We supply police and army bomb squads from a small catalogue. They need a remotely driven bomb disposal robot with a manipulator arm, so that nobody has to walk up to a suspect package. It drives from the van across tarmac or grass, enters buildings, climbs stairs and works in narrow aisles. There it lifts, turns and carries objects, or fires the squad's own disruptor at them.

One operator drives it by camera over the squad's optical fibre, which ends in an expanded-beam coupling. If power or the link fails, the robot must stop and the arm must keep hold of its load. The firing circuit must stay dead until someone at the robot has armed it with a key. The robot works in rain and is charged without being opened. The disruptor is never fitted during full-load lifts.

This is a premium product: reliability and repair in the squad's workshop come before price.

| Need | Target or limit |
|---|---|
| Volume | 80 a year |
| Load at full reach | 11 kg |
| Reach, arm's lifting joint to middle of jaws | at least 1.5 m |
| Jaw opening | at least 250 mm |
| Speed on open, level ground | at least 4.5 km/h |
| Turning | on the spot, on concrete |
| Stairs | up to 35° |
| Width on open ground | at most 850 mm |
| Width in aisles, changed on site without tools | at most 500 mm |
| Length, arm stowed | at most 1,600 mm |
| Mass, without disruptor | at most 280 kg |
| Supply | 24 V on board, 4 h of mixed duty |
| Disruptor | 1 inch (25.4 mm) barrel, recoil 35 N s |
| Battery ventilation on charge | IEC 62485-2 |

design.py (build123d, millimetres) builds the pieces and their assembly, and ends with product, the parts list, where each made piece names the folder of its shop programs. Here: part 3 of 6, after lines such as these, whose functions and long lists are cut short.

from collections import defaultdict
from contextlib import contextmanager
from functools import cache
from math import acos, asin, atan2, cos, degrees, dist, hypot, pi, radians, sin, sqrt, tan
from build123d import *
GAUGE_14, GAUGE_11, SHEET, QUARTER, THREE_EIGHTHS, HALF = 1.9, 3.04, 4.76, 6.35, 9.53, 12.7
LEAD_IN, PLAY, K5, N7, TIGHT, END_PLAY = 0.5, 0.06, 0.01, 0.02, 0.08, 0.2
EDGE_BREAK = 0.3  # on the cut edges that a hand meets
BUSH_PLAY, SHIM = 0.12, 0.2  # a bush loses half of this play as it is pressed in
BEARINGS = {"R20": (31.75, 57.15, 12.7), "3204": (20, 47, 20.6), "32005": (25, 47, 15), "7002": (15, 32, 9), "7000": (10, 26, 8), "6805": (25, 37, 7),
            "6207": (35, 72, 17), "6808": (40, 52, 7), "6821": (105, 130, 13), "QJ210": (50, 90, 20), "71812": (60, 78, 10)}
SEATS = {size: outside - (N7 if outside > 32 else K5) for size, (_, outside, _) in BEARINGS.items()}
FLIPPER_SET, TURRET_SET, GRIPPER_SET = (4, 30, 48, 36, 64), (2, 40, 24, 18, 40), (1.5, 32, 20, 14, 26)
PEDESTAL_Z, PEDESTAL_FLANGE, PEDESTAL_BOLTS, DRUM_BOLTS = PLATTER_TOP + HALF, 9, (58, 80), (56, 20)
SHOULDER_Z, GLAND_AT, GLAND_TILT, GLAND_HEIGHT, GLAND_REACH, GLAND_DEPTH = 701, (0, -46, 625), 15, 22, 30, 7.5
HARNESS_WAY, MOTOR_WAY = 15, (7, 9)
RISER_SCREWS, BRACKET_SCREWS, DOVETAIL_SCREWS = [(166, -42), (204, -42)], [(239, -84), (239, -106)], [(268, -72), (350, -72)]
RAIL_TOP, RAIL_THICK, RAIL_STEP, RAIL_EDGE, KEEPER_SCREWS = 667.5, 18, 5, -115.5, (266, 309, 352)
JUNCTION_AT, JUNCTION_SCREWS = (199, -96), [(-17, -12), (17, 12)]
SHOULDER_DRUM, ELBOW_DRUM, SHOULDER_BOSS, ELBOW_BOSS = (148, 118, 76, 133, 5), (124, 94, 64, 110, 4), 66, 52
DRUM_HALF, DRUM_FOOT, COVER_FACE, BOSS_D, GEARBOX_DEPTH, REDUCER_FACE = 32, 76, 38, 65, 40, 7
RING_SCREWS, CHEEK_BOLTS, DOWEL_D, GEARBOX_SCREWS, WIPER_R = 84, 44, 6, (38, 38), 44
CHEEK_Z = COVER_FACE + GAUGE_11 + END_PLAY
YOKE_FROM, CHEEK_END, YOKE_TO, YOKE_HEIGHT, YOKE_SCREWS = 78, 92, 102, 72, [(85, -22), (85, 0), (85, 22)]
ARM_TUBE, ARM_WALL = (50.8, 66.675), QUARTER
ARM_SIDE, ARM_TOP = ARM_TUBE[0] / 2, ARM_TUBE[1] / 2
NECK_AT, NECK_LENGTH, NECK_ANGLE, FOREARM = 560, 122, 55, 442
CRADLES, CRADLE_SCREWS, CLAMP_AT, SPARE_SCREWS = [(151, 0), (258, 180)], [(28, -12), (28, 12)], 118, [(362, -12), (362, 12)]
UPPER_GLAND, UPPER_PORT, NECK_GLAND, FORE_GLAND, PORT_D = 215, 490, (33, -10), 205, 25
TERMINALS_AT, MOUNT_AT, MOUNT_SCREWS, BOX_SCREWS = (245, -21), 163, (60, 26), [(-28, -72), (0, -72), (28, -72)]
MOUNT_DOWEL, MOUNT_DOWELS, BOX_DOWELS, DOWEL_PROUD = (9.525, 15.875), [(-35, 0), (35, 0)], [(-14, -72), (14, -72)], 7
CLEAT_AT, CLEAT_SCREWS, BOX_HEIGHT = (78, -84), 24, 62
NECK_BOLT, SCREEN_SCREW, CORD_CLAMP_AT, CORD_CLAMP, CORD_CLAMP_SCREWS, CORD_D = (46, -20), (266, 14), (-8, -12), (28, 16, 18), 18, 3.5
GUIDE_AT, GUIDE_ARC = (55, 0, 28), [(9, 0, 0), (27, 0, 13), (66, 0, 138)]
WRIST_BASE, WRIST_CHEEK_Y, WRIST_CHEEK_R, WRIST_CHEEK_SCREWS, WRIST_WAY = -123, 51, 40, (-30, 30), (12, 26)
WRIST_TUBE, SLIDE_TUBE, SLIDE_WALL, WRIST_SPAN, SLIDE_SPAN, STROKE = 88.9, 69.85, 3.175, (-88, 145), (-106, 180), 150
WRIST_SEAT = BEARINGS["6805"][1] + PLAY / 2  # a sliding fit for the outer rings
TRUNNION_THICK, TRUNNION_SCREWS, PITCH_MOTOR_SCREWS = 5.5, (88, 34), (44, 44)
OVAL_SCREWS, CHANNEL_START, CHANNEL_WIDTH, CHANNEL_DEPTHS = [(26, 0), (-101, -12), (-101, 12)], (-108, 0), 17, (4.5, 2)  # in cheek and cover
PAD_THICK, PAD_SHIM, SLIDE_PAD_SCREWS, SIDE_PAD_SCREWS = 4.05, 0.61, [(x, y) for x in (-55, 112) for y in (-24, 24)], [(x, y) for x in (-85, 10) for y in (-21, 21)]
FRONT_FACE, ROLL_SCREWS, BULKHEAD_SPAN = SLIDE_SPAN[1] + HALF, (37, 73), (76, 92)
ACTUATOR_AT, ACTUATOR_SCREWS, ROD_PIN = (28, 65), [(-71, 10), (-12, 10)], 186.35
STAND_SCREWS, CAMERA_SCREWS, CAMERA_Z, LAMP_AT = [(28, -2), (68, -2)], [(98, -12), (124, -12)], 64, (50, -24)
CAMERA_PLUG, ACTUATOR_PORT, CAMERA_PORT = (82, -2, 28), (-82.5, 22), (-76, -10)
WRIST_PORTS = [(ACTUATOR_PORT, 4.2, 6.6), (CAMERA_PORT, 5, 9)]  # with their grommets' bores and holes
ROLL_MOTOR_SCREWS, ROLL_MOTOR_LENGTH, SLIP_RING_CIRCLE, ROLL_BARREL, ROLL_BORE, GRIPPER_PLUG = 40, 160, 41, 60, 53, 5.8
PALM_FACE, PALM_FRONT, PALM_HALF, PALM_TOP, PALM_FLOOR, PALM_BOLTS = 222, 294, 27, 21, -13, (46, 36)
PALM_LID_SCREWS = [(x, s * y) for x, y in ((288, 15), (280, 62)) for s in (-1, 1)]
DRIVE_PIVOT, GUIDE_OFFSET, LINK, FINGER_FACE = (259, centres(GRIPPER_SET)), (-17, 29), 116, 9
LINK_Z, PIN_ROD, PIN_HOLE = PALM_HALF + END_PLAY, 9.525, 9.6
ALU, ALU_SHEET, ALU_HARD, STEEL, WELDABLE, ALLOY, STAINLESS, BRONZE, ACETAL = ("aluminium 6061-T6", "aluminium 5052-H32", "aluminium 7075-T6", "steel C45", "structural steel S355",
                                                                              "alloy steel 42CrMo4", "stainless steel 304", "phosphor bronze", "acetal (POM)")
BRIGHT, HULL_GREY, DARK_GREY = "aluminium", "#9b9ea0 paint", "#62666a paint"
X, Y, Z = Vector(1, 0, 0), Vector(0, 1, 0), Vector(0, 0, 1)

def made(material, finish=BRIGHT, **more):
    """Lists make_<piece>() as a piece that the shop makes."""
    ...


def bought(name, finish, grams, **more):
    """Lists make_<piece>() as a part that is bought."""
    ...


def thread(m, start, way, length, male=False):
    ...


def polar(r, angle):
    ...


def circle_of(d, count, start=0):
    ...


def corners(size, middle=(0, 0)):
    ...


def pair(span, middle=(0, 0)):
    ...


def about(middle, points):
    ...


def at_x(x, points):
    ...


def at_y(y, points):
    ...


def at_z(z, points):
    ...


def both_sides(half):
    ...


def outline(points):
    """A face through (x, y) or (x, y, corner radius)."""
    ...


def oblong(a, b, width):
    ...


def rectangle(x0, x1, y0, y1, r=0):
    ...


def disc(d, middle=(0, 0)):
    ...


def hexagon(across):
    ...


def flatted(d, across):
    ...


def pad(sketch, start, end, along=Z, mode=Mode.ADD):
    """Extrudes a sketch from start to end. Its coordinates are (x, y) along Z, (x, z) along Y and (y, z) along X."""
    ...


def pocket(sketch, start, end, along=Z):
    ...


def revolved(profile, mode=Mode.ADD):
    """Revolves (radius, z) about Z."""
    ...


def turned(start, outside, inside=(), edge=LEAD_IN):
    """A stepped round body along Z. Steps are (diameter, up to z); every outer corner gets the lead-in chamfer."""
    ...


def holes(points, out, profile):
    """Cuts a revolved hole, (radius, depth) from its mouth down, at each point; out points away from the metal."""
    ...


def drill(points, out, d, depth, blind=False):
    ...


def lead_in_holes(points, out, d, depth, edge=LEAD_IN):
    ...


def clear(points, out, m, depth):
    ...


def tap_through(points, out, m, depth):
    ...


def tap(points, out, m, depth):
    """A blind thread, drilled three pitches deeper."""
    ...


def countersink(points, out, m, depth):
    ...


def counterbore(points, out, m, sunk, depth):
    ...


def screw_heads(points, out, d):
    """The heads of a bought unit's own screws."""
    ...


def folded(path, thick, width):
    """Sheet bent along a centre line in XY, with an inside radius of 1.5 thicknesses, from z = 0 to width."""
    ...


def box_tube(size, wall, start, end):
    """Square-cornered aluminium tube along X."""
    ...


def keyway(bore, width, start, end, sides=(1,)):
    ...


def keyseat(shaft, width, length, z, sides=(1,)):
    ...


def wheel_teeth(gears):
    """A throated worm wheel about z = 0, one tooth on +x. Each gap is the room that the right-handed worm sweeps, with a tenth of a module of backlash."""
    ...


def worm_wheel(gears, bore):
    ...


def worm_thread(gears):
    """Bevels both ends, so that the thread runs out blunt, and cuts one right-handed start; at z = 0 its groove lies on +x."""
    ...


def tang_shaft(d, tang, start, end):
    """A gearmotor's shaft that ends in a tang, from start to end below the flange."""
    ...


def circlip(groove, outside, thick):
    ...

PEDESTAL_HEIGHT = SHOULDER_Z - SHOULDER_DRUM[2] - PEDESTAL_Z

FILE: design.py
@made(ALU, DARK_GREY)
def make_pedestal():
    y, z = GLAND_AT[1], GLAND_AT[2] - PEDESTAL_Z
    with BuildPart() as part:
        pad(disc(114), 0, PEDESTAL_FLANGE)
        pocket(rectangle(-21, 21, y - 24, y, 7.5), 0, PEDESTAL_FLANGE)  # room for the conduit's nipple and its spanner
        pad(Rot(0, 0, -90) * outline(both_sides([(-DRUM_HALF, DRUM_FOOT / 2, 4), (DRUM_HALF, DRUM_FOOT / 2, 4), (DRUM_HALF, 14, 8), (-y, 14)])), 0, PEDESTAL_HEIGHT)
        pad(rectangle(-14, 14, y, y + GLAND_DEPTH), 0, z + 14)
        pocket(outline([(-9, 9, 8), (9, 9, 8), (9, y + GLAND_DEPTH, 8), (-9, y + GLAND_DEPTH, 8)]), 0, PEDESTAL_HEIGHT)  # cable way
        pocket(rectangle(0, DRUM_FOOT / 2, -MOTOR_WAY[0] / 2, MOTOR_WAY[0] / 2), PEDESTAL_HEIGHT - MOTOR_WAY[1], PEDESTAL_HEIGHT)  # for the shoulder's own lead, which is bedded in sealant
        tap_through([(0, y, z)], -Y, 16, 18)
        clear(at_z(PEDESTAL_FLANGE, corners(PEDESTAL_BOLTS)), Z, 8, PEDESTAL_FLANGE)
        counterbore(at_z(0, corners(DRUM_BOLTS)), -Z, 8, 9, PEDESTAL_HEIGHT)
    return part.part


CONDUIT_FITTING, CONDUIT_BORE = "swivel conduit fitting M16, nipple and push-in swept elbow", 12


@bought(CONDUIT_FITTING, "nickel", 14, threads=[thread(16, (0, 0, 0), -Z, GLAND_DEPTH, True)])
def make_connector_nipple():
    with BuildPart() as part:
        turned(-GLAND_DEPTH, [(16, 1)], [(CONDUIT_BORE, 1)])
        pad(hexagon(24) - disc(CONDUIT_BORE + 1), 0, 4.5)
        drill([(0, 0, 4.5)], Z, 18, 4)
    return part.part


@bought(CONDUIT_FITTING, "nickel", 32)
def make_angle_connector():
    """The harness runs through it unbroken, on a radius of three diameters."""
    r, bore = GLAND_HEIGHT - 4.5, 15.4
    with BuildPart() as part:
        revolved([(CONDUIT_BORE / 2, 0.5), (9, 0.5), (9, 4.5), (bore / 2, 4.5)])
        revolve(Pos(0, 0, 4.5) * (disc(18) - disc(bore)), Axis((r, 0, 4.5), Y), 90)
        pad(Pos(0, GLAND_HEIGHT) * (disc(22) - disc(bore)), r, r + 4, X)
        pad(Pos(0, GLAND_HEIGHT) * (hexagon(18) - disc(CONDUIT_BORE)), r + 4, GLAND_REACH, X)
    return part.part


@made(ALU)
def make_riser():
    height = RAIL_TOP - RAIL_THICK - PEDESTAL_Z
    with BuildPart() as part:
        with Locations((185, -42)):
            Box(63.5, 25.4, height, align=(Align.CENTER, Align.CENTER, Align.MIN))
        clear(at_z(height, RISER_SCREWS), Z, 6, height)
    return part.part


@made(ALU)
def make_accessory_rail():
    with BuildPart() as part:
        pad(rectangle(144, 364, RAIL_EDGE, -29, 3), -RAIL_THICK, 0)
        pocket(rectangle(254, 370, -120, -20), -RAIL_STEP, 0)
        clear(at_z(0, RISER_SCREWS), Z, 6, RAIL_THICK)
        tap_through(at_z(0, BRACKET_SCREWS), Z, 6, RAIL_THICK)
        countersink(at_z(-RAIL_THICK, DOVETAIL_SCREWS), -Z, 5, RAIL_THICK)
    return part.part


@made(ALU, DARK_GREY)
def make_accessory_shoe():
    t = THREE_EIGHTHS
    with BuildPart() as part:
        pad(rectangle(255, 364, RAIL_EDGE + GAUGE_14, -29, 3), 0, t)
        drill([(309, -72, t)], Z, 26, t)
        tap_through(at_z(t, DOVETAIL_SCREWS), Z, 5, t)
        tap([(x, RAIL_EDGE + GAUGE_14, t / 2) for x in KEEPER_SCREWS], -Y, 4, 8)
    return part.part


@made(ALU_SHEET, DARK_GREY)
def make_shoe_keeper():
    with BuildPart() as part:
        pad(rectangle(256, 363, -4.7, 6.5, 2), 0, GAUGE_14)
        clear([(x, 0, GAUGE_14) for x in KEEPER_SCREWS], Z, 4, GAUGE_14)
    return part.part


BRACKET_SECTION = [(0, 0), (0, 82.5), (-QUARTER, 82.5), (-QUARTER, QUARTER), (RAIL_EDGE + SHOULDER_BOSS, QUARTER), (RAIL_EDGE + SHOULDER_BOSS, 0)]
BRACKET_PORT, BRACKET_EARTH, BRACKET_SPARE = 70, (-30, 24), (173, 24)


@made(ALU)
def make_motor_bracket():
    """An angle under and behind the shoulder motor; the origin is on the shoulder's axis, at its back."""
    low = RAIL_TOP - SHOULDER_Z
    junction = [(JUNCTION_AT[0] + x, JUNCTION_AT[1] + y) for x, y in JUNCTION_SCREWS]
    with BuildPart() as part:
        pad(Pos(0, low) * outline(BRACKET_SECTION), -34, 250, X)
        drill([(BRACKET_PORT, JUNCTION_AT[1] + SHOULDER_BOSS, low)], -Z, 11, QUARTER)  # cable way
        drill([(0, 0, 0)], Y, 17, QUARTER)
        clear(at_y(0, corners(GEARBOX_SCREWS)), Y, 5, QUARTER)
        tap_through(at_y(0, [BRACKET_EARTH, BRACKET_SPARE]), Y, 4, QUARTER)
        clear([(x, y + SHOULDER_BOSS, low) for x, y in BRACKET_SCREWS], -Z, 6, QUARTER)
        tap_through([(x, y + SHOULDER_BOSS, low) for x, y in junction], -Z, 4, QUARTER)
    return part.part


@made(ALU)
def make_bracket_end():
    with BuildPart() as part:
        pad(rectangle(RAIL_EDGE + SHOULDER_BOSS, 0, 0, 86, 2), 0, SHEET)
    return part.part


@bought("junction box with gland and a capped accessory socket, 24 V 5 A", BRIGHT, 160)
def make_junction_box():
    with BuildPart() as part:
        pad(rectangle(-22, 22, -17, 17, 2), 0, 35)
        pad(rectangle(-13, 13, -13, 13, 3), 35, 37.5)
        screw_heads(at_z(37.5, corners((19, 19))), Z, 4.5)
        turned(35, [(18, 46), (23, 57), (6, 60)], edge=1)
        with Locations((-22, 0, 52)):
            Torus(14, 1.3, rotation=(90, 0, 0))  # the cap's lanyard
        pad(disc(13, (0, 22)), -34, -22, X)
        pad(Pos(0, 22) * hexagon(18), -48, -34, X)
        clear(at_z(35, JUNCTION_SCREWS), Z, 4, 35)
    return part.part


# ---------------------------------------------------------------- shoulder and elbow: the output is at +z, the drum's foot at -y

def lobes(size):
    return circle_of(size[1] - 4, 4, 45)


def drum(size):
    outside, bore, foot, screws, m = size
    pad(disc(outside), -DRUM_HALF, DRUM_HALF)
    x, y = polar(outside / 2, degrees(acos(outside / 2 / hypot(foot, DRUM_FOOT / 2)) - atan2(foot, DRUM_FOOT / 2)) - 4)
    pad(outline([(-DRUM_FOOT / 2, -foot), (DRUM_FOOT / 2, -foot), (x, y), (-x, y)]), -DRUM_HALF, DRUM_HALF)
    drill([(0, 0, DRUM_HALF)], Z, bore, 2 * DRUM_HALF)
    drill(at_z(DRUM_HALF, lobes(size)), Z, 16, 2 * DRUM_HALF)  # keys the reducer
    for s in (-1, 1):
        tap(at_z(s * DRUM_HALF, circle_of(screws, 8, 22.5)), Z * s, m, 12)


def input_cover(size, boss):
    outside, _, _, screws, m = size
    turned(-boss, [(BOSS_D - PLAY, -COVER_FACE), (outside, -DRUM_HALF)], [(17, -DRUM_HALF - 2), (30, -DRUM_HALF)])
    countersink(at_z(-COVER_FACE, circle_of(screws, 8, 22.5)), -Z, m, COVER_FACE - DRUM_HALF)
    tap(at_z(-boss, corners(GEARBOX_SCREWS)), -Z, 5, 12)


def output_cover(size):
    outside, bore, _, screws, m = size
    turned(REDUCER_FACE, [(bore - 2 * PLAY, DRUM_HALF), (outside, COVER_FACE)], [(SEATS["71812"], DRUM_HALF), (72, COVER_FACE)])
    countersink(at_z(COVER_FACE, circle_of(screws, 8, 22.5)), Z, m, COVER_FACE - DRUM_HALF)
    tap(at_z(COVER_FACE, circle_of(RING_SCREWS, 6)), Z, 3, 6)


def reducer_ring(size):
    d = size[1] - 2 * PLAY
    turned(-DRUM_HALF - 1.5, [(30 - PLAY, -DRUM_HALF), (d, REDUCER_FACE)], [(17, -DRUM_HALF - END_PLAY), (20.1, -28), (d - 24, 3), (56.1, REDUCER_FACE)], edge=0.3)
    for lobe in lobes(size):
        pad(disc(15.8, lobe), 1 - DRUM_HALF, REDUCER_FACE - 1)


def reducer_carrier(size):
    room = size[1] - 25
    turned(-10, [(room, 2.8), (56, REDUCER_FACE)])
    for planet in circle_of(room / 2 + 10.5, 3):
        pad(disc(room / 2 - 11, planet), END_PLAY - 28, -10)
    pocket(hexagon(36), -8, REDUCER_FACE)


def reducer_sun():
    turned(-DRUM_HALF, [(20, -10 - END_PLAY)])
    pocket(flatted(12, 9), -DRUM_HALF, -12)


def angle_motor():
    """A right-angle geared motor that hangs below z = 0, its motor along +x."""
    pad(rectangle(-26, 26, -39, 26, 5), -GEARBOX_DEPTH, 0)
    pad(outline(both_sides([(24, 7), (7, 24), (-7, 24), (-24, 7)])), -GEARBOX_DEPTH - 4, -GEARBOX_DEPTH)
    pad(hexagon(11), -GEARBOX_DEPTH - 8, -GEARBOX_DEPTH)
    for d, start, end in ((50, 26, 102), (46, 102, 128), (20, 128, 133)):
        pad(disc(d, (-30, -26)), start, end, X)
    pad(disc(51.8, (-30, -26)), 82, 86, X)  # cable tie
    pad(Pos(6, -27) * hexagon(16), 26, 33, X)  # oil plug
    pad(rectangle(105, 123, -49, -11, 4), -52, -30)  # brush cover
    screw_heads([(114, y, -52) for y in (-45, -15)], -Z, 6)
    drill([(0, 0, 0)], Z, 12.1, 30.2)
    clear(at_z(0, corners(GEARBOX_SCREWS)), Z, 5, GEARBOX_DEPTH)


def angle_motor_shaft(face):
    """Reaches from the motor's face into the reducer's sun."""
    pad(disc(12), -30, face - DRUM_HALF - END_PLAY)
    pad(flatted(12, 9), 0, face - 13)


def ring_pot(bore, outside):
    turned(0, [(outside, 0.6)], [(bore, 0.6)], edge=0)


SHOULDER_REDUCER = "planetary reducer kit 118 x 39, 50:1, 500 N m continuous, 800 N m short-time"
ELBOW_REDUCER = "planetary reducer kit 94 x 39, 50:1, 250 N m continuous, 400 N m short-time"
SHOULDER_MOTOR, ELBOW_MOTOR = "IP65 geared DC motor 24 V 150 W with self-locking worm gearbox 50:1", "IP65 geared DC motor 24 V 100 W with self-locking worm gearbox 30:1"
MOTOR_BLUE = "#8496a8 paint"


@made(ALU)
def make_shoulder_drum():
    with BuildPart() as part:
        drum(SHOULDER_DRUM)
        pocket(disc(HARNESS_WAY, (0, GLAND_AT[2] - SHOULDER_Z)), -DRUM_HALF, -12)  # the harness passes here to the pedestal's nipple
        tap(at_y(-SHOULDER_DRUM[2], corners(DRUM_BOLTS)), -Y, 8, 16)
    return part.part


@made(ALU)
def make_elbow_drum():
    with BuildPart() as part:
        drum(ELBOW_DRUM)
    return part.part


@made(ALU)
def make_shoulder_input_cover():
    with BuildPart() as part:
        input_cover(SHOULDER_DRUM, SHOULDER_BOSS)
        pocket(disc(HARNESS_WAY, (0, GLAND_AT[2] - SHOULDER_Z)), -COVER_FACE, -DRUM_HALF)  # leaves the nipple's whole bore free
    return part.part


@made(ALU)
def make_shoulder_output_cover():
    with BuildPart() as part:
        output_cover(SHOULDER_DRUM)
    return part.part


@bought(SHOULDER_REDUCER, "blackened steel", 1500)
def make_shoulder_reducer_ring():
    with BuildPart() as part:
        reducer_ring(SHOULDER_DRUM)
    return part.part


@bought(SHOULDER_REDUCER, "steel", 950)
def make_shoulder_reducer_carrier():
    with BuildPart() as part:
        reducer_carrier(SHOULDER_DRUM)
    return part.part


@bought(SHOULDER_REDUCER, "steel", 40)
def make_shoulder_reducer_sun():
    with BuildPart() as part:
        reducer_sun()
    return part.part


@bought(SHOULDER_MOTOR, MOTOR_BLUE, 1700)
def make_shoulder_motor():
    with BuildPart() as part:
        angle_motor()
    return part.part


@bought(SHOULDER_MOTOR, "steel", 55)
def make_shoulder_motor_shaft():
    with BuildPart() as part:
        angle_motor_shaft(SHOULDER_BOSS + QUARTER)
    return part.part


@bought("sealed self-adhesive foil ring potentiometer 10 k, IP65, 78 x 116", "light grey plastic", 4)
def make_shoulder_pot():
    with BuildPart() as part:
        ring_pot(78, 116)
    return part.part


@made(ALU)
def make_elbow_input_cover():
    with BuildPart() as part:
        input_cover(ELBOW_DRUM, ELBOW_BOSS)
    return part.part


@made(ALU)
def make_elbow_output_cover():
    with BuildPart() as part:
        output_cover(ELBOW_DRUM)
    return part.part


@bought(ELBOW_REDUCER, "blackened steel", 1050)
def make_elbow_reducer_ring():
    with BuildPart() as part:
        reducer_ring(ELBOW_DRUM)
    return part.part


@bought(ELBOW_REDUCER, "steel", 450)
def make_elbow_reducer_carrier():
    with BuildPart() as part:
        reducer_carrier(ELBOW_DRUM)
    return part.part


@bought(ELBOW_REDUCER, "steel", 40)
def make_elbow_reducer_sun():
    with BuildPart() as part:
        reducer_sun()
    return part.part


@bought(ELBOW_MOTOR, MOTOR_BLUE, 1500)
def make_elbow_motor():
    with BuildPart() as part:
        angle_motor()
    return part.part


@bought(ELBOW_MOTOR, "steel", 55)
def make_elbow_motor_shaft():
    with BuildPart() as part:
        angle_motor_shaft(ELBOW_BOSS)
    return part.part


@bought("sealed self-adhesive foil ring potentiometer 10 k, IP65, 78 x 98", "light grey plastic", 4)
def make_elbow_pot():
    with BuildPart() as part:
        ring_pot(78, 98)
    return part.part


HUB_FACE = CHEEK_Z - SHIM


@made(ALLOY, "steel")
def make_output_hub():
    with BuildPart() as part:
        turned(REDUCER_FACE + 1, [(65, DRUM_HALF - 2 * BEARINGS["71812"][2]), (60, HUB_FACE)])
        pad(hexagon(36 - PLAY), -7, REDUCER_FACE + 1)
        tap(at_z(HUB_FACE, circle_of(CHEEK_BOLTS, 6, 30)), Z, 8, 14)
        drill(at_z(HUB_FACE, pair(CHEEK_BOLTS)), Z, DOWEL_D, 10.5, blind=True)
    return part.part


@bought("diamond-coated friction shim 58 x 30 x 0.2", "nickel", 3)
def make_friction_shim():  # six bolts of 17 kN at a friction of 0.5 hold 1100 N m
    with BuildPart() as part:
        turned(0, [(58, SHIM)], [(30, SHIM)], edge=0)
        clear(at_z(SHIM, circle_of(CHEEK_BOLTS, 6, 30)), Z, 8, SHIM)
        clear(at_z(SHIM, pair(CHEEK_BOLTS)), Z, DOWEL_D, SHIM)
    return part.part


@bought("hardened dowel pin ISO 8734 6 x 16", "steel", 3.5)
def make_cheek_dowel():  # two locate the cheek
    with BuildPart() as part:
        turned(-10, [(DOWEL_D + N7, 6)])
    return part.part


@made(BRONZE, "bronze")
def make_thrust_ring():
    with BuildPart() as part:
        turned(0, [(94, GAUGE_11)], [(62, GAUGE_11)], edge=0)
        countersink(at_z(GAUGE_11, circle_of(RING_SCREWS, 6)), Z, 3, GAUGE_11)
    return part.part


@made(ALU)
def make_drive_cheek():
    """Cheek and yoke block in one, so that no weld lies between the hub and the tube's full section."""
    face, root = CHEEK_Z + THREE_EIGHTHS, 10
    with BuildPart() as part:
        pad(disc(68), -face, face)
        pad(outline(both_sides([(0, 34), (YOKE_FROM - 2 * root, YOKE_HEIGHT / 2), (YOKE_TO, YOKE_HEIGHT / 2)])), -face, face)
        pad(outline([(-35, face), (CHEEK_END, face), (CHEEK_END, CHEEK_Z, root), *both_sides([(YOKE_TO, ARM_SIDE + 5)]), (CHEEK_END, -CHEEK_Z),
                     (YOKE_FROM, -CHEEK_Z), (YOKE_FROM, CHEEK_Z, root), (-35, CHEEK_Z)]), -YOKE_HEIGHT, YOKE_HEIGHT, Y, Mode.INTERSECT)
        clear(at_z(face, circle_of(CHEEK_BOLTS, 6, 30)), Z, 8, THREE_EIGHTHS)
        lead_in_holes(at_z(CHEEK_Z, pair(CHEEK_BOLTS)), -Z, DOWEL_D + 0.1, 6.5)
        tap(at_z(-CHEEK_Z, YOKE_SCREWS), -Z, 6, 13)
    return part.part


@made(ALU)
def make_idle_cheek():
    t = THREE_EIGHTHS
    with BuildPart() as part:
        pad(outline(both_sides([(-44, 48, 43), (CHEEK_END, 34)])), 0, t)
        drill([(0, 0, t)], Z, BOSS_D + 5, t)
        tap_through([(WIPER_R, 0, t)], Z, 6, t)
        countersink(at_z(t, YOKE_SCREWS), Z, 6, t)
    return part.part


@bought("wrapped PTFE-lined bush 65 x 70 x 9.5", "bronze", 38)
def make_cheek_bush():
    with BuildPart() as part:
        turned(0, [(BOSS_D + 5 + TIGHT, 9.5)], [(BOSS_D, 9.5)])
    return part.part


@bought("sprung plunger with a round acetal tip, for foil potentiometers, M6 with nylon locking patch", "brass", 2, threads=[thread(6, (0, 0, 3), Z, 8, True)])
def make_wiper():
    with BuildPart() as part:
        turned(0, [(3, 3), (6, 11)])
        pocket(hexagon(3), 8, 11)
    return part.part


# ---------------------------------------------------------------- upper arm and forearm: along +x from their joints

def mitre(x, way):
    """Cuts a tube off at x, on the line that halves the neck's angle; way points to the offcut."""
    lean = way * 50 * tan(radians(NECK_ANGLE / 2))
    pocket(outline([(x + lean, -50), (x - lean, 50), (x + way * 80, 50), (x + way * 80, -50)]), -50, 50, Y)


def cradle_frame(x, turn):
    return Pos(x, 0, ARM_TOP) * Rot(0, 0, turn)


@made(ALU)
def make_upper_tube():
    feet = [(cradle_frame(*c) * Pos(*p)).position for c in CRADLES for p in CRADLE_SCREWS]
    with BuildPart() as part:
        box_tube(ARM_TUBE, ARM_WALL, YOKE_TO, NECK_AT + 30)
        mitre(NECK_AT, 1)
        tap_through(feet + at_z(ARM_TOP, SPARE_SCREWS), Z, 4, ARM_WALL)
        tap_through([(CLAMP_AT, s * 12, ARM_TOP) for s in (-1, 1)], Z, 6, ARM_WALL)
        drill([(UPPER_PORT, ARM_SIDE, 0)], Y, PORT_D, ARM_WALL)  # harness port
        tap_through([(UPPER_GLAND, -ARM_SIDE, 0)], -Y, 16, ARM_WALL)
    return part.part


@made(ALU)
def make_neck():
    with BuildPart() as part:
        box_tube(ARM_TUBE, ARM_WALL, -30, NECK_LENGTH - ELBOW_DRUM[2])
        mitre(0, -1)
        tap_through([(*NECK_GLAND, ARM_TOP)], Z, 16, ARM_WALL)
        tap_through(at_y(-ARM_SIDE, [NECK_BOLT]), -Y, 6, ARM_WALL)
    return part.part


CRADLE_PATH, CRADLE_WIDTH, CRADLE_PAD_SCREWS = [(42, SHEET / 2), (SHEET / 2, SHEET / 2), (SHEET / 2, 53)], 44, [(-12, 28), (12, 28)]


@made(ALU_SHEET)
def make_cradle_bracket():
    with BuildPart() as part:
        folded(CRADLE_PATH, SHEET, CRADLE_WIDTH)
        clear([(x, 0, CRADLE_WIDTH / 2 + y) for x, y in CRADLE_SCREWS], -Y, 4, SHEET)
        tap_through([(0, z, CRADLE_WIDTH / 2 + y) for y, z in CRADLE_PAD_SCREWS], -X, 4, SHEET)
    return part.part


@made(ACETAL, "black plastic")
def make_cradle_pad():
    with BuildPart() as part:
        pad(rectangle(-CRADLE_WIDTH / 2 - 2, CRADLE_WIDTH / 2 + 2, 1, 55, 3), 0, THREE_EIGHTHS)
        clear(at_z(THREE_EIGHTHS, CRADLE_PAD_SCREWS), Z, 4, THREE_EIGHTHS)
    return part.part


@made(ALU_SHEET)
def make_cradle_plate():
    with BuildPart() as part:
        pad(rectangle(-CRADLE_WIDTH / 2, CRADLE_WIDTH / 2, 2, 52, 2), 0, GAUGE_14)
        clear(at_z(GAUGE_14, CRADLE_PAD_SCREWS), Z, 4, GAUGE_14)
    return part.part


@made(ALU)
def make_clamp_plate():
    with BuildPart() as part:
        pad(rectangle(-10, 10, -23, 23, 4), 0, QUARTER)
        clear([(0, s * 12, QUARTER) for s in (-1, 1)], Z, 6, QUARTER)
    return part.part


FORE_END = FOREARM + WRIST_BASE - HALF


@made(ALU)
def make_forearm_tube():
    with BuildPart() as part:
        box_tube(ARM_TUBE, ARM_WALL, YOKE_TO, FORE_END)
        tap_through(at_z(ARM_TOP, corners(MOUNT_SCREWS, (MOUNT_AT, 0))), Z, 6, ARM_WALL)
        drill(at_z(ARM_TOP, about((MOUNT_AT, 0), MOUNT_DOWELS)), Z, MOUNT_DOWEL[0], ARM_WALL)
        tap_through(at_y(ARM_SIDE, pair(48, TERMINALS_AT)), Y, 3, ARM_WALL)
        tap_through([(*SCREEN_SCREW, -ARM_TOP)], -Z, 4, ARM_WALL)  # earths the screen of the firing cores
        drill(at_y(ARM_SIDE, [TERMINALS_AT, *pair(26, TERMINALS_AT)]), Y, 11, ARM_WALL)
        tap_through([(FORE_GLAND, -ARM_SIDE, 0)], -Y, 16, ARM_WALL)  # harness port
    return part.part


@made(ACETAL, "light grey plastic")
def make_terminal_plate():
    with BuildPart() as part:
        pad(rectangle(-29, 29, -8, 8, 1), 0, 3)
        clear(at_z(3, pair(48)), Z, 3, 3)
        drill(at_z(3, [(0, 0), *pair(26)]), Z, 4.2, 3)
    return part.part


def binding_post():
    turned(-9, [(4, 0), (11, 4), (7, 6), (10, 16)], [(0, 8), (4, 16)])


@bought("binding post 4 mm, red", "#b03a36 plastic", 6, threads=[thread(4, (0, 0, 0), -Z, 9, True)])
def make_red_post():
    with BuildPart() as part:
        binding_post()
    return part.part


@bought("binding post 4 mm, black", "black plastic", 6, threads=[thread(4, (0, 0, 0), -Z, 9, True)])
def make_black_post():
    with BuildPart() as part:
        binding_post()
    return part.part


DOWEL_SEAT, DOWEL_SLOT = 9.55, 0.5


@bought("hardened dowel pin 3/8 x 5/8 inch", "stainless steel", 9)
def make_mount_dowel():  # two in each face of the plate take the recoil off its screws; they bear at up to 220 MPa in the tube's wall
    d, length = MOUNT_DOWEL
    with BuildPart() as part:
        turned(DOWEL_PROUD - length, [(d + N7, DOWEL_PROUD)])
    return part.part


@made(ALU)
def make_mount_plate():
    """A round seat on one of the forearm's dowels places it; a short slot on the other keeps it from turning."""
    placing, clocking = MOUNT_DOWELS
    with BuildPart() as part:
        pad(rectangle(-44, 44, -104, ARM_SIDE - 1.5, 2), 0, HALF)
        pad(rectangle(-44, 44, 0, ARM_SIDE, 2), 0, 3)  # its foot
        lead_in_holes([(*placing, 0)], -Z, DOWEL_SEAT, DOWEL_PROUD + 1)
        pocket(oblong(*pair(DOWEL_SLOT, clocking), DOWEL_SEAT), 0, DOWEL_PROUD + 1)
        chamfer(part.edges(Select.LAST).group_by(Axis.Z)[0], EDGE_BREAK)
        drill(at_z(HALF, BOX_DOWELS), Z, MOUNT_DOWEL[0], HALF)
        countersink(at_z(HALF, corners(MOUNT_SCREWS)), Z, 6, HALF)
        countersink(at_z(0, BOX_SCREWS), -Z, 6, HALF)
        tap_through(at_z(HALF, pair(CORD_CLAMP_SCREWS, CORD_CLAMP_AT)), Z, 4, HALF)
    return part.part


BOX_NEAR, BOX_FAR, BARREL_AT, BARREL = -62, -106, (70, 29), 25.4
BOX_STUDS, CHANNEL_END, BUFFER = about(BARREL_AT, [(0, -18), (0, 18)]), -36, (20, 8.5, 80)


@made(ALU)
def make_mount_box():
    """Takes a disruptor's 1 inch barrel beside the forearm. The barrel stands 1 proud of its channel, and recoils through its clamp into the buffer."""
    z, half = BARREL_AT[1], BARREL / 2 + 0.1
    with BuildPart() as part:
        pad(outline([(-52, BOX_NEAR), (132, BOX_NEAR), (160, -74), (160, BOX_FAR), (-52, BOX_FAR)]), 0, BOX_HEIGHT)
        pocket(rectangle(-60, 45, -110, -50), 0, HALF)
        pocket(rectangle(CHANNEL_END, 180, z - half, z + half, 3.3), BOX_FAR, BOX_FAR + BARREL - 1, Y)
        tap(at_z(HALF, BOX_SCREWS), -Z, 6, 10)
        lead_in_holes(at_z(HALF, BOX_DOWELS), -Z, DOWEL_SEAT, DOWEL_PROUD + 1)
        tap(at_z(BOX_HEIGHT, pair(CLEAT_SCREWS, CLEAT_AT)), Z, 4, 9)
        countersink(at_y(BOX_NEAR, BOX_STUDS), Y, 6, BOX_NEAR - BOX_FAR)
    return part.part


@bought("polyurethane die spring ISO 10069, 20 x 8.5 x 80, 95 Shore A", "red rubber", 26, material="TPU")
def make_recoil_buffer():  # with the clamp's friction it stops a shot of 35 N s in 30 of travel, at 8 kN
    outside, bore, length = BUFFER
    with BuildPart() as part:
        turned(0, [(outside, length)], [(bore, length)], edge=1)
    return part.part


@made(ALU)
def make_barrel_clamp():  # the box's two screws draw it onto the barrel, and its tail covers the buffer
    with BuildPart() as part:
        pad(rectangle(-101.6, 25.4, -HALF, 0), -27, 27)
        tap_through([(0, 0, z - BARREL_AT[1]) for _, z in BOX_STUDS], Y, 6, HALF)
    return part.part


@made(ACETAL, "#c0303a plastic")
def make_tether_cleat():
    with BuildPart() as part:
        pad(outline([(-18, 0), (18, 0), (18, 14, 3), (55, 17, 4), (55, 40, 4), (-55, 32, 4), (-55, 9, 4), (-18, 12, 3)]), -8, 8, Y)
        counterbore(at_z(40, pair(CLEAT_SCREWS)), Z, 4, 17, 40)
        pocket(rectangle(21, 43, 4, 35, 3), -8, 5.5, Y)  # the cord comes up through here
        tap_through([GUIDE_AT], X, 10, 20)
    return part.part


@bought("hinged cord clamp, polypropylene, for 3.5", "black plastic", 7)
def make_cord_clamp():
    length, width, height = CORD_CLAMP
    with BuildPart() as part:
        pad(rectangle(-length / 2, length / 2, -width / 2, width / 2, 5), 0, height)
        drill([(0, width / 2, height / 2)], Y, CORD_D, width)
        clear(at_z(height, pair(CORD_CLAMP_SCREWS)), Z, 4, height)
    return part.part


def guide_way():
    start, knee, end = map(Vector, GUIDE_ARC)
    bend = Edge.make_tangent_arc(start, X, knee)
    return Wire([bend, Edge.make_tangent_arc(knee, bend.tangent_at(1), end)])


@bought("spiral strain relief 16 x 170, M10, with an expanded-beam coupling for the operator's fibre", "black plastic", 70, threads=[thread(10, (0, 0, 0), -X, 11, True)])
def make_tether_guide():
    way = guide_way()
    with BuildPart() as part:
        sweep(Plane(GUIDE_ARC[0], z_dir=X) * (disc(11) - disc(5)), way)
        pad(disc(10) - disc(5), -11, 0, X)
        pad(disc(14) - disc(5), 0, GUIDE_ARC[0][0], X)
        for k in range(1, 26):
            extrude(Plane(way.position_at(k / 27), z_dir=way.tangent_at(k / 27)) * (disc(16) - disc(8)), amount=1.7, both=True)
        extrude(Plane(way.position_at(0.99), z_dir=way.tangent_at(1)) * disc(20), amount=30)
    return part.part


# ---------------------------------------------------------------- wrist: +x forward from the pitch axis, +y toward the covered cheek

# Pitch: 0.255 N m at 3000 rpm x 1200 x 0.36 gives 110 N m; the load reached out takes 86
PITCH_MOTOR = "IP65 geared DC motor 24 V 80 W with self-locking worm and planetary gearbox 1200:1"
ROLL_MOTOR = "IP65 geared DC motor 24 V 30 W with planetary gearbox 400:1, spring-applied brake and multi-turn absolute encoder"
GRIP_MOTOR = "IP65 geared DC motor 24 V 40 W with planetary gearbox 86:1 and multi-turn absolute encoder"
ACTUATOR = "IP65 linear actuator 24 V 30 W, self-locking lead screw, 150 stroke, 600 N at 15 mm/s, with limit switches"
SLIP_RING, SLIP_PIN = "through-bore slip ring 20 x 50, 6 ways of 5 A, with a drive pin and a 6-pole plug on its rotor", 13.5
ROLL_MOTOR_HOLES, SLIP_RING_SCREWS = circle_of(ROLL_MOTOR_SCREWS, 4, 75), circle_of(SLIP_RING_CIRCLE, 2, 20)


@made(ALU)
def make_wrist_base():
    y = WRIST_CHEEK_Y + HALF
    with BuildPart() as part:
        pad(rectangle(-y - 2, y + 2, -46, 46, 2), 0, HALF)
        pocket(oblong(*pair(WRIST_WAY[0]), WRIST_WAY[1]), 0, HALF)  # cable way
        clear([(s * (y - HALF / 2), z, HALF) for s in (-1, 1) for z in WRIST_CHEEK_SCREWS], Z, 6, HALF)
    return part.part


@bought("oval rubber grommet 38 x 26", "black rubber", 3, material="rubber EPDM")
def make_wrist_grommet():
    span, width = WRIST_WAY
    with BuildPart() as part:
        pad(oblong(*pair(span), width + 0.5), 0, HALF)
        pocket(oblong(*pair(span), width - 4), 0, HALF)
    return part.part


def wrist_cheek():
    seat, width = WRIST_SEAT, BEARINGS["6805"][2]
    pad(disc(2 * WRIST_CHEEK_R), 0, HALF)
    pad(rectangle(WRIST_BASE, 0, -WRIST_CHEEK_R, WRIST_CHEEK_R), 0, HALF)
    holes([(0, 0, 0)], -Z, [(seat / 2 + LEAD_IN, 0), (seat / 2, LEAD_IN), (seat / 2, width), (15.5, width), (15.5, HALF), (0, HALF)])
    tap([(WRIST_BASE, y, HALF / 2) for y in WRIST_CHEEK_SCREWS], -X, 6, 15)


@made(ALU)
def make_cable_cheek():
    with BuildPart() as part:
        wrist_cheek()
        pocket(oblong(CHANNEL_START, (0, 0), CHANNEL_WIDTH), HALF - CHANNEL_DEPTHS[0], HALF)  # cable channel
        pocket(oblong(CHANNEL_START, (-96, 0), CHANNEL_WIDTH), 0, HALF)
        tap_through(at_z(HALF, OVAL_SCREWS), Z, 4, HALF)
    return part.part


@made(ALU)
def make_motor_cheek():
    with BuildPart() as part:
        wrist_cheek()
        countersink(at_z(0, corners(PITCH_MOTOR_SCREWS)), -Z, 6, HALF)
    return part.part


@made(ALU)
def make_oval_cover():
    with BuildPart() as part:
        pad(outline(both_sides([(33, 6), (22, 18), (-109, 18), (-121, 6)])), 0, SHEET)
        pocket(oblong(CHANNEL_START, (0, 0), CHANNEL_WIDTH), 0, CHANNEL_DEPTHS[1])
        countersink(at_z(SHEET, OVAL_SCREWS), Z, 4, SHEET)
    return part.part


PITCH_GEARBOX, PITCH_MOTOR_Z, PITCH_MOTOR_D = 66, -89, 44


@bought(PITCH_MOTOR + " and potentiometer", MOTOR_BLUE, 3100, threads=[thread(6, p, -Z, 14) for p in at_z(0, corners(PITCH_MOTOR_SCREWS))])
def make_pitch_motor():
    with BuildPart() as part:
        turned(-PITCH_GEARBOX, [(80, 0)])
        pad(rectangle(-20, 20, -26, 26, 4), 2 * PITCH_MOTOR_Z + PITCH_GEARBOX, -PITCH_GEARBOX)
        for d, start, end in ((PITCH_MOTOR_D, 20, 112), (34, 112, 120)):
            pad(disc(d, (0, PITCH_MOTOR_Z)), start, end, X)
        drill([(0, 0, 0)], Z, 22.1, 20.2)
        tap(at_z(0, corners(PITCH_MOTOR_SCREWS)), Z, 6, 14)
    return part.part


@bought(PITCH_MOTOR + " and potentiometer", "steel", 90)
def make_pitch_motor_shaft():
    with BuildPart() as part:
        pad(disc(22), -20, 5.5)
        pad(hexagon(17 - PLAY), 5.5, 18)
    return part.part


@made(ALLOY, "steel")
def make_trunnion():
    shoulder = WRIST_CHEEK_Y - WRIST_TUBE / 2
    with BuildPart() as part:
        pad(rectangle(-51, 51, -24, 24, 2), 0, TRUNNION_THICK)
        pad(disc(28.5), 0, shoulder)
        pad(disc(25), 0, shoulder + 7)
        pocket(hexagon(17), 0, shoulder + 7)
        countersink(at_z(TRUNNION_THICK, corners(TRUNNION_SCREWS)), Z, 4, TRUNNION_THICK)
    return part.part


@bought("flanged cable bush 15 x 17 x 18", "black rubber", 2, material="rubber EPDM")
def make_trunnion_grommet():
    with BuildPart() as part:
        turned(-1.2, [(20, 0), (17.2, 18)], [(15, 18)], edge=0.3)
    return part.part


@made(ALU)
def make_wrist_tube():
    half = WRIST_TUBE / 2
    with BuildPart() as part:
        box_tube((WRIST_TUBE, WRIST_TUBE), SHEET, *WRIST_SPAN)
        for s in (-1, 1):
            tap_through(at_y(s * half, corners(TRUNNION_SCREWS)), Y * s, 4, SHEET)
        drill([(0, half, 0)], Y, 17, SHEET)
        for port, _, hole in WRIST_PORTS:
            drill([(*port, half)], Z, hole, SHEET)
        tap_through(at_z(half, ACTUATOR_SCREWS + STAND_SCREWS), Z, 4, SHEET)
    return part.part


def port_slots(start, end):
    """Pass the leads of actuator and camera when the slide is drawn in."""
    for port, _, hole in WRIST_PORTS:
        pocket(oblong((SLIDE_SPAN[0] - 10, port[1]), port, hole + 5), start, end)


@made(ALU)
def make_slide_tube():
    half = SLIDE_TUBE / 2
    with BuildPart() as part:
        box_tube((SLIDE_TUBE, SLIDE_TUBE), SLIDE_WALL, *SLIDE_SPAN)
        pocket(oblong((SLIDE_SPAN[0] - 10, 0), (0, 0), 18), half - SLIDE_WALL, half, Y)  # passes the cable
        port_slots(half - SLIDE_WALL, half)
        for s in (-1, 1):
            tap_through(at_z(s * half, SLIDE_PAD_SCREWS), Z * s, 3, SLIDE_WALL)
            tap_through(at_y(s * half, SIDE_PAD_SCREWS), Y * s, 3, SLIDE_WALL)
    return part.part


def slide_strip(half, thick):
    pad(rectangle(SLIDE_SPAN[0], SLIDE_SPAN[1] - 6, -half, half, 2), 0, thick)
    port_slots(0, thick)


def side_strip(thick):
    pad(rectangle(SLIDE_SPAN[0], 25, -30, 30, 2), 0, thick)
    pocket(oblong((SLIDE_SPAN[0] - 10, 0), (0, 0), 22), 0, thick)


@made(ACETAL, "#a08a5c plastic")
def make_slide_pad():  # its edges stay clear of the wrist tube
    with BuildPart() as part:
        slide_strip(WRIST_TUBE / 2 - SHEET - 1, PAD_THICK)
        countersink(at_z(PAD_THICK, SLIDE_PAD_SCREWS), Z, 3, PAD_THICK)
    return part.part


@made(ACETAL, "#a08a5c plastic")
def make_side_pad():
    with BuildPart() as part:
        side_strip(PAD_THICK)
        countersink(at_z(PAD_THICK, SIDE_PAD_SCREWS), Z, 3, PAD_THICK)
    return part.part

# The four shims are picked from the gauges up to 1.21 for 0.2 of play; they take up 1.2 either way in the two raw tubes
@made(ALU_SHEET)
def make_slide_shim():
    with BuildPart() as part:
        slide_strip(SLIDE_TUBE / 2, PAD_SHIM)
        clear(at_z(PAD_SHIM, SLIDE_PAD_SCREWS), Z, 3, PAD_SHIM)
    return part.part


@made(ALU_SHEET)
def make_side_shim():
    with BuildPart() as part:
        side_strip(PAD_SHIM)
        clear(at_z(PAD_SHIM, SIDE_PAD_SCREWS), Z, 3, PAD_SHIM)
    return part.part


@made(ALU)
def make_front_plate():
    """Closes the slide; its ear takes the actuator's rod."""
    half, (y, z) = WRIST_TUBE / 2, ACTUATOR_AT
    with BuildPart() as part:
        pad(outline([(-half, -half, 2), (half, -half, 2), (half, half, 2), (y + 9, z - 6, 2), (y - 9, z - 6, 2), (y - 9, half, 10), (-half, half, 2)]), 0, HALF)
        drill([(0, 0, HALF)], Z, 60.4, HALF)
        tap_through(at_z(HALF, corners(ROLL_SCREWS)), Z, 5, HALF)
        tap([(y, z - 6, HALF / 2)], Y, 5, 10)
    return part.part


ROLL_TAIL, ROLL_WINDOW, SPINDLE_FLANGE = BULKHEAD_SPAN[0] - FRONT_FACE, (-74, 24), 72


def radial(d, z, count, start=0):
    """Points round a cylinder about Z, each with its way out."""
    return [(Vector(way) * d / 2 + Z * z, Vector(way)) for way in circle_of(2, count, start)]


BULKHEAD_SCREWS, COLLAR_SCREWS, FLANGE_SCREWS = radial(ROLL_BARREL - 1, ROLL_TAIL + 8, 4, 45), radial(66, 9, 2), radial(SPINDLE_FLANGE, 24, 6)


@made(ALU)
def make_roll_housing():
    """Holds bearings, slip ring and motor in line, and goes into the slide with them as one; z = 0 is the front plate's face."""
    seat, (window, width) = SEATS["6808"], ROLL_WINDOW
    with BuildPart() as part:
        turned(ROLL_TAIL, [(ROLL_BARREL - 1, -55), (ROLL_BARREL, 0), (66, 15)], [(ROLL_BORE, -50), (seat, -43), (48, 3), (seat, 15)])
        pad(rectangle(-38, 38, -42.5, 42.5, 8) - disc(56), 0, 4)
        clear(at_z(4, corners(ROLL_SCREWS)), Z, 5, 4)
        pocket(disc(width, (0, window)), 0, ROLL_BARREL / 2, Y)  # a finger turns the slip ring's rotor here until its pin and plug go home
        pocket(rectangle(-4, 4, ROLL_TAIL, window), 0, ROLL_BARREL / 2, Y)  # the stator's lead lies in this slot
        for point, out in BULKHEAD_SCREWS:
            countersink([point], out, 4, 5)
        for point, out in COLLAR_SCREWS:
            tap([point], out, 3, 4)
    return part.part


@made(ALU_SHEET)
def make_roll_cover():
    """Shuts the housing's window and slot against water. Flush with the barrel in front, it passes the front plate, and it lies between two of the bulkhead's screws."""
    start, end = ROLL_TAIL + 1, -56
    with BuildPart() as part:
        pad(disc(ROLL_BARREL) - disc(ROLL_BARREL - 1), start, end)
        pad(outline([(0, 0), polar(50, 57), polar(50, 123)]), start, end, mode=Mode.INTERSECT)
    return part.part


@made(ALU_HARD)
def make_roll_spindle():
    face = PALM_FACE - FRONT_FACE
    with BuildPart() as part:
        turned(-99, [(20, -72), (40, 10), (42, 16), (SPINDLE_FLANGE, face)], [(0, -66), (33, face)])
        revolved([(18.75, -50), (21, -50), (21, -51.85), (18.75, -51.85)], Mode.SUBTRACT)  # DIN 471
        pocket(hexagon(12), -99, -66)
        drill([(-SLIP_PIN, 0, -72)], -Z, 4.5, 6)  # for the slip ring's drive pin
        drill([(SLIP_PIN, 0, -72)], -Z, GRIPPER_PLUG, 6)  # for the gripper's socket
        for point, out in FLANGE_SCREWS:
            tap([point], out, 4, 7)
        countersink(at_z(16, corners(PALM_BOLTS)), -Z, 5, face - 16)
    return part.part


@bought("retaining clip DIN 471 40 x 1.75", "blackened steel", 6, flexible=True, material="spring steel")
def make_roll_circlip():
    with BuildPart() as part:
        circlip(37.5, 43.6, 1.75)
    return part.part


@bought("micro circular socket, 6 poles of 3 A", "black plastic", 1)
def make_gripper_socket():  # set in the spindle before that goes over the motor, whose lead is long enough for it
    with BuildPart() as part:
        turned(0, [(GRIPPER_PLUG - PLAY, 8)], [(4, 4), (0, 8)], edge=0.3)
    return part.part


@made(ALU)
def make_roll_bulkhead():
    d, t = ROLL_BORE - PLAY, BULKHEAD_SPAN[1] - BULKHEAD_SPAN[0]
    with BuildPart() as part:
        turned(0, [(d, t)], [(17, t)])
        counterbore(at_z(t, ROLL_MOTOR_HOLES), Z, 5, 6, t)
        tap_through(at_z(t, SLIP_RING_SCREWS), Z, 3, t)
        for point, out in radial(d, t / 2, 4, 45):
            tap([point], out, 4, 8)
    return part.part


@bought(ROLL_MOTOR, "black paint", 1150, threads=[thread(5, p, -Z, 11) for p in at_z(0, ROLL_MOTOR_HOLES)])
def make_roll_motor():
    with BuildPart() as part:
        turned(-ROLL_MOTOR_LENGTH, [(30, -146), (34, -126), (36, -74), (52, 0)], [(0, -15.2), (14.1, 0)])  # encoder, brake, motor, gearbox
        drill([(0, 0, -ROLL_MOTOR_LENGTH)], -Z, 14, 8)  # its socket
        tap(at_z(0, ROLL_MOTOR_HOLES), Z, 5, 11)
    return part.part


@bought(ROLL_MOTOR, "steel", 50)
def make_roll_motor_shaft():
    with BuildPart() as part:
        pad(disc(14), -15, 16)
        pad(hexagon(12 - PLAY), 16, 42)
    return part.part


@bought("IP65 keyed circular plug, 10 poles of 5 A", "black plastic", 8)
def make_roll_plug():  # reached through the slide's open end
    with BuildPart() as part:
        turned(-8, [(14, 0), (20, 5)])
    return part.part


@bought(SLIP_RING, "black plastic", 90)
def make_slip_ring_stator():
    with BuildPart() as part:
        turned(0, [(50, 22)], [(32.1, 22)])
        clear(at_z(22, SLIP_RING_SCREWS), Z, 3, 22)
    return part.part


@bought(SLIP_RING, "brass", 30)
def make_slip_ring_rotor():
    with BuildPart() as part:
        turned(2, [(32, 23)], [(20 + PLAY, 23)])
        pad(disc(4.4, (-SLIP_PIN, 0)), 22, 34.5)
        pad(disc(4.8, (SLIP_PIN, 0)), 22, 28.5)
        pad(disc(4 - PLAY, (SLIP_PIN, 0)), 28.5, 32.2)
    return part.part


@bought(ACTUATOR, BRIGHT, 750)
def make_actuator():
    (y, z), top = ACTUATOR_AT, WRIST_TUBE / 2
    with BuildPart() as part:
        pad(rectangle(-77, -5, 1, 40, 3), top, top + 3.5)
        pad(rectangle(-57, -26, y - 14, y + 12, 2), top, z + 17)
        pad(disc(17, (y, z)), -68, 123, X)
        pad(disc(20, (y, z)), 123, 138, X)
        for d, start, end in ((28, 6, y - 14), (38, -30, 6), (33, -38, -30)):
            pad(disc(d, (-38, z + 6)), start, end, Y)
        screw_heads(at_y(y + 12, pair(19, (-41.5, z + 10))), Y, 6)
        drill([(138, y, z)], X, 13.1, 190)
        clear(at_z(top + 3.5, ACTUATOR_SCREWS), Z, 4, 3.5)
    return part.part


@bought(ACTUATOR, "black paint", 130)
def make_actuator_rod():
    with BuildPart() as part:
        pad(disc(13), -236, -7, X)
        pad(rectangle(-7, 7, -7, 7, 2), -6, 6)
        clear([(0, 0, 6)], Z, 5, 12)
    return part.part


@made(ALU)
def make_camera_stand():
    height = CAMERA_Z - WRIST_TUBE / 2
    with BuildPart() as part:
        pad(rectangle(18, 136, -42, 8, 4), 0, 5.5)
        pad(rectangle(86, 136, -26, 2, 4), 0, height)
        clear(at_z(5.5, STAND_SCREWS), Z, 4, 5.5)
        tap_through(at_z(5.5, [LAMP_AT]), Z, 5, 5.5)
        counterbore(at_z(0, CAMERA_SCREWS), -Z, 5, 6.5, height)
    return part.part


CAMERA = "colour camera in a sealed box with hood, 12 V 3 W"


@bought(CAMERA, BRIGHT, 260, threads=[thread(5, p, Z, 9) for p in at_z(0, CAMERA_SCREWS)])
def make_arm_camera():
    with BuildPart() as part:
        pad(rectangle(-38, 14, 0, 52), 82, 146, X)
        fillet(part.edges().filter_by(lambda e: e.center().X < 145), 5)
        pad(disc(24, (-12, 28)), 146, 154, X)
        pocket(rectangle(-40, 16, -2, 54) - rectangle(-37.5, 13.5, 0.5, 51.5, 5), 90, 90.8, X)  # seam of the back cover
        screw_heads([(142, 14, 22)], Y, 5)
        screw_heads([(124, y, 52) for y in (-26, 2)], Z, 4)
        tap(at_z(0, CAMERA_SCREWS), -Z, 5, 9)
        drill([CAMERA_PLUG], -X, 12, 6)
    return part.part


@bought(CAMERA, "black plastic", 25)
def make_camera_hood():
    with BuildPart() as part:
        pad(rectangle(-38, 14, 0, 52, 5), 146, 151, X)
        pad(rectangle(-37, 13, 8, 53, 2), 151, 185, X)
        pocket(rectangle(-35, 11, 0, 51), 151, 185, X)
        pocket(disc(24, (-12, 28)), 146, 151, X)
    return part.part


@bought("IP65 circular camera plug with cable clamp", "black paint", 25)
def make_camera_plug():
    with BuildPart() as part:
        turned(-6, [(12, 0), (14, 8), (18, 20), (14, 32), (17, 40)], edge=0.8)
    return part.part


@bought("IP65 dimmable LED lamp 12 V 10 W on a friction swivel, M5", BRIGHT, 130, threads=[thread(5, (0, 0, 0), -Z, 5, True)])
def make_lamp():
    with BuildPart() as part:
        turned(-5, [(5, 0), (14, 22)])
        with Locations(Pos(-6, -8, 38) * Rot(0, -25, 0)):
            Cylinder(17, 52)
            with Locations((0, 0, 22)):
                Cylinder(18.5, 9)
    return part.part


# ---------------------------------------------------------------- gripper

GUIDE_PIVOT = (DRIVE_PIVOT[0] + GUIDE_OFFSET[0], DRIVE_PIVOT[1] + GUIDE_OFFSET[1])
PALM_BACK, WORM_NOSE, WORM_JOURNAL = PALM_FACE + 8, 279, 7.7


def palm_plan():
    return outline(both_sides([(PALM_BACK, 72, 8), (PALM_FRONT - 8, 70, 6), (PALM_FRONT, 50, 6)]))


def pivot_holes(z, depth):
    drill(at_z(z, both_sides([DRIVE_PIVOT])), Z, 14, depth)
    drill(at_z(z, both_sides([GUIDE_PIVOT])), Z, PIN_HOLE, depth)


@made(ALU)
def make_palm():
    with BuildPart() as part:
        pad(palm_plan(), -PALM_HALF, PALM_TOP)
        pad(rectangle(PALM_FACE, PALM_BACK, -36, 36), -PALM_HALF, PALM_HALF)
        for pivot in both_sides([DRIVE_PIVOT]):  # the gear room
            pocket(disc(53.5, pivot), PALM_FLOOR, PALM_TOP)
        pocket(rectangle(240, WORM_NOSE, -30, 30), PALM_FLOOR, PALM_TOP)
        pivot_holes(PALM_TOP, PALM_TOP + PALM_HALF)
        tap(at_z(PALM_TOP, PALM_LID_SCREWS), Z, 4, 9)
        pocket(oblong((0, -5), (0, 5), 32.2), PALM_FACE, PALM_FACE + 4, X)  # keys the motor's flange
        drill([(PALM_FACE, 0, 0)], -X, SEATS["7000"], WORM_NOSE + BEARINGS["7000"][2] - PALM_FACE)  # its floor takes the thrust of the grip
        drill([(PALM_FRONT, 0, 0)], X, 19, 10)
        tap(at_x(PALM_FACE, corners(PALM_BOLTS)), -X, 5, 8.2)
    return part.part


@made(ALU)
def make_palm_lid():
    t = PALM_HALF - PALM_TOP
    with BuildPart() as part:
        pad(palm_plan(), 0, t)
        pivot_holes(t, t)
        countersink(at_z(t, PALM_LID_SCREWS), Z, 4, t)
    return part.part


@bought("wrapped PTFE-lined bush 12 x 14 x 6", "bronze", 2)
def make_palm_bush():
    with BuildPart() as part:
        turned(0, [(14 + TIGHT / 2, 6)], [(12, 6)], edge=0.3)
    return part.part


@bought("end cap seal 19 x 6", "black rubber", 2, material="rubber NBR")
def make_palm_cap():
    with BuildPart() as part:
        turned(-6, [(19.2, 0)], [(16, -1.5), (0, 0)], edge=0.3)
    return part.part


@made(ALLOY, "steel")
def make_gripper_worm():
    module, _, d, _, length = GRIPPER_SET
    tail, nose = PALM_FACE + 4.5 - DRIVE_PIVOT[0], WORM_NOSE - DRIVE_PIVOT[0]
    with BuildPart() as part:
        turned(tail, [(10, tail + WORM_JOURNAL), (14, -length / 2), (d + 2 * module, length / 2), (14, nose), (10, nose + WORM_JOURNAL)])
        pocket(rectangle(-6, 6, -1.75, 1.75), tail, tail + 6)
        worm_thread(GRIPPER_SET)
    return part.part


@bought(worm_wheel(GRIPPER_SET, 12), "bronze", 235)
def make_gripper_wheel():  # its flanks take 330 MPa at full grip
    low, high = PALM_FLOOR + END_PLAY, PALM_TOP - END_PLAY
    with BuildPart() as part:
        wheel_teeth(GRIPPER_SET)
        turned(low, [(24, high)])
        holes([(0, 0, high)], Z, [(6 + LEAD_IN, 0), (6, LEAD_IN), (6, high - low), (0, high - low)])
        keyway(12, 4, low, high)
    return part.part


# The flats stand a quarter of a tooth off the key, so that both wheels meet the worm's one start
FLAT_TURN = 90 / GRIPPER_SET[1]


@made(ALLOY, "steel")
def make_wheel_shaft():
    end = LINK_Z + QUARTER - 0.3
    with BuildPart() as part:
        turned(-end, [(12 - PLAY / 2, end)], edge=0.3)
        for s in (-1, 1):
            for side in (-1, 1):
                pocket(Rot(0, 0, FLAT_TURN) * rectangle(-8, 8, side * 4.47, side * 8), *sorted((s * LINK_Z, s * end)))
            tap([(0, 0, s * end)], Z * s, 5, 11)
        keyseat(12, 4, 28, 4)
    return part.part


@made(STAINLESS, "stainless steel")
def make_link_pin():
    end = LINK_Z + QUARTER - 0.3
    with BuildPart() as part:
        turned(-end, [(7 - PLAY / 2, -LINK_Z), (PIN_ROD, LINK_Z), (7 - PLAY / 2, end)], edge=0.3)
        for s in (-1, 1):
            tap([(0, 0, s * end)], Z * s, 4, 9)
    return part.part


@bought("large washer ISO 7093 M5", "stainless steel", 1)
def make_shaft_cap():
    with BuildPart() as part:
        turned(0, [(15, 1.2)], [(5.3, 1.2)], edge=0)
    return part.part


@bought("ISO7089 M4", "stainless steel", 0.3)
def make_pin_washer():
    with BuildPart() as part:
        turned(0, [(9, 0.8)], [(4.3, 0.8)], edge=0)
    return part.part


@made(ALU_HARD)
def make_drive_link():
    with BuildPart() as part:
        pad(oblong((0, 0), (LINK, 0), 17), 0, QUARTER)
        pad(disc(20), 0, QUARTER)
        pocket(rectangle(-6.1, 6.1, -4.5, 4.5, 1.7), 0, QUARTER)
        drill([(LINK, 0, QUARTER)], Z, 7, QUARTER)
    return part.part


@made(ALU_HARD)
def make_guide_link():
    with BuildPart() as part:
        pad(oblong((0, 0), (LINK, 0), 13), 0, QUARTER)
        drill(at_z(QUARTER, [(0, 0), (LINK, 0)]), Z, 7, QUARTER)
    return part.part


def jaw_line(y):
    """The cranked line of a finger, from its root to its tip, y outward of its gripping face."""
    return [(x, y - FINGER_FACE + dy, *r) for x, dy, *r in ((34, 0), (46, 0, 12), (66, 11, 12), (88, 0, 12), (131, 0))]


@made(ALU, "#85888a paint")
def make_finger():
    gx, gy = GUIDE_OFFSET
    heel = [(gx + 6, gy + 8, 4), (gx - 8, gy + 8, 6), (gx - 8, gy - 6, 6), (-7, -8, 6)]
    with BuildPart() as part:
        pad(outline([(14, -8), (24, 3 - FINGER_FACE, 12), *jaw_line(3)[1:], *jaw_line(12)[:1:-1], *heel]), -PALM_HALF, PALM_HALF)
        for s in (-1, 1):
            pocket(rectangle(8, 140, -20, 45), *sorted((s * 16, s * PALM_HALF)))
            pocket(outline([(72, 20), (44, 3, 12), (8, 3, 10), (8, 45), (72, 45)]), *sorted((s * 5, s * 16)))  # leaves a rib on the back
        drill(at_z(PALM_HALF, [(0, 0), GUIDE_OFFSET]), Z, PIN_HOLE, 2 * PALM_HALF)
    return part.part


@bought("self-adhesive neoprene strip 30 x 3", "black rubber", 12, material="rubber CR")
def make_finger_pad():
    with BuildPart() as part:
        pad(outline(jaw_line(0) + jaw_line(3)[::-1]), -15, 15)
    return part.part


@bought(GRIP_MOTOR, "black paint", 330)
def make_gripper_motor():
    with BuildPart() as part:
        turned(-84, [(30, -40), (32, 1)])
        pad(oblong((0, -5), (0, 5), 32.1), 0, 4)
        drill([(0, 0, 4)], Z, 8.1, 15.2)
    return part.part


@bought(GRIP_MOTOR, "steel", 8)
def make_gripper_motor_shaft():
    with BuildPart() as part:
        tang_shaft(8, 3.5, 0.2, 6)
    return part.part


# ---------------------------------------------------------------- where each copy stands, in the order of assembly

PLACES, BODIES = defaultdict(list), defaultdict(list)
JOINS, JOINTS, COUPLES, LOOPS, STOPS, DRIVES, OPEN_STEPS = [], [], [], [], [], [], [[]]
BEARING_NAMES = {"R20": "sealed ball bearing R20-2RS", "3204": "double-row ball bearing 3204-2RS", "QJ210": "four-point ball bearing QJ210", "32005": "taper roller bearing 32005 X",
                 **{size: f"angular contact ball bearing {size}" for size in ("7002", "7000", "71812")}}


def frame(origin, z_dir, x_dir=None):
    return Plane(origin, x_dir=x_dir, z_dir=z_dir).location


def spot(place, point=(0, 0, 0)):
    return [round(v, 4) for v in (place * Pos(point)).position]


def heading(place, way=Z):
    return [round(v, 7) for v in (place * Pos(way)).position - place.position]


def copy_of(piece, body, place):
    PLACES[piece].append(place)
    BODIES[body].append(f"{piece}-{len(PLACES[piece])}")
    return BODIES[body][-1]


def step(copies, place, way, travel, path=None, lead=None, in_place=None):
    entry = {"put": copies}
    if in_place:
        entry["in_place"] = in_place
    elif path:
        entry["path"] = [heading(place, move) for move in path]
    elif OPEN_STEPS[-1]:
        entry |= {"from": heading(place, way), "travel": travel}
    if lead:
        entry |= {"lead": lead, "at": spot(place)}
    OPEN_STEPS[-1].append(entry)


def join(how, copy, *others):
    JOINS.extend([copy, other, how] for other in others)


def put(piece, body, place, way=Z, travel=40, weld=(), press=None, glue=None, **how):
    """Adds one copy. It comes from way, in its own coordinates."""
    name = copy_of(piece, body, place)
    step([name], place, way, travel, **how)
    join("weld", name, *weld)
    if press or glue:
        join("press" if press else "glue", name, press or glue)
    return name


def put_unit(parts, way=Z, travel=60, **how):
    """Adds the parts of one bought unit, each as (piece, body, place)."""
    names = [copy_of(*part) for part in parts]
    step(names, parts[0][2], way, travel, **how)
    return names


@contextmanager
def group(name, place=Location(), way=Z, travel=100, **how):
    """What is put inside is built aside, and then goes in as one."""
    OPEN_STEPS.append([])
    yield
    steps = OPEN_STEPS.pop()
    OPEN_STEPS[-1].append({"group": name, "steps": steps})
    step(["@" + name], place, way, travel, **how)
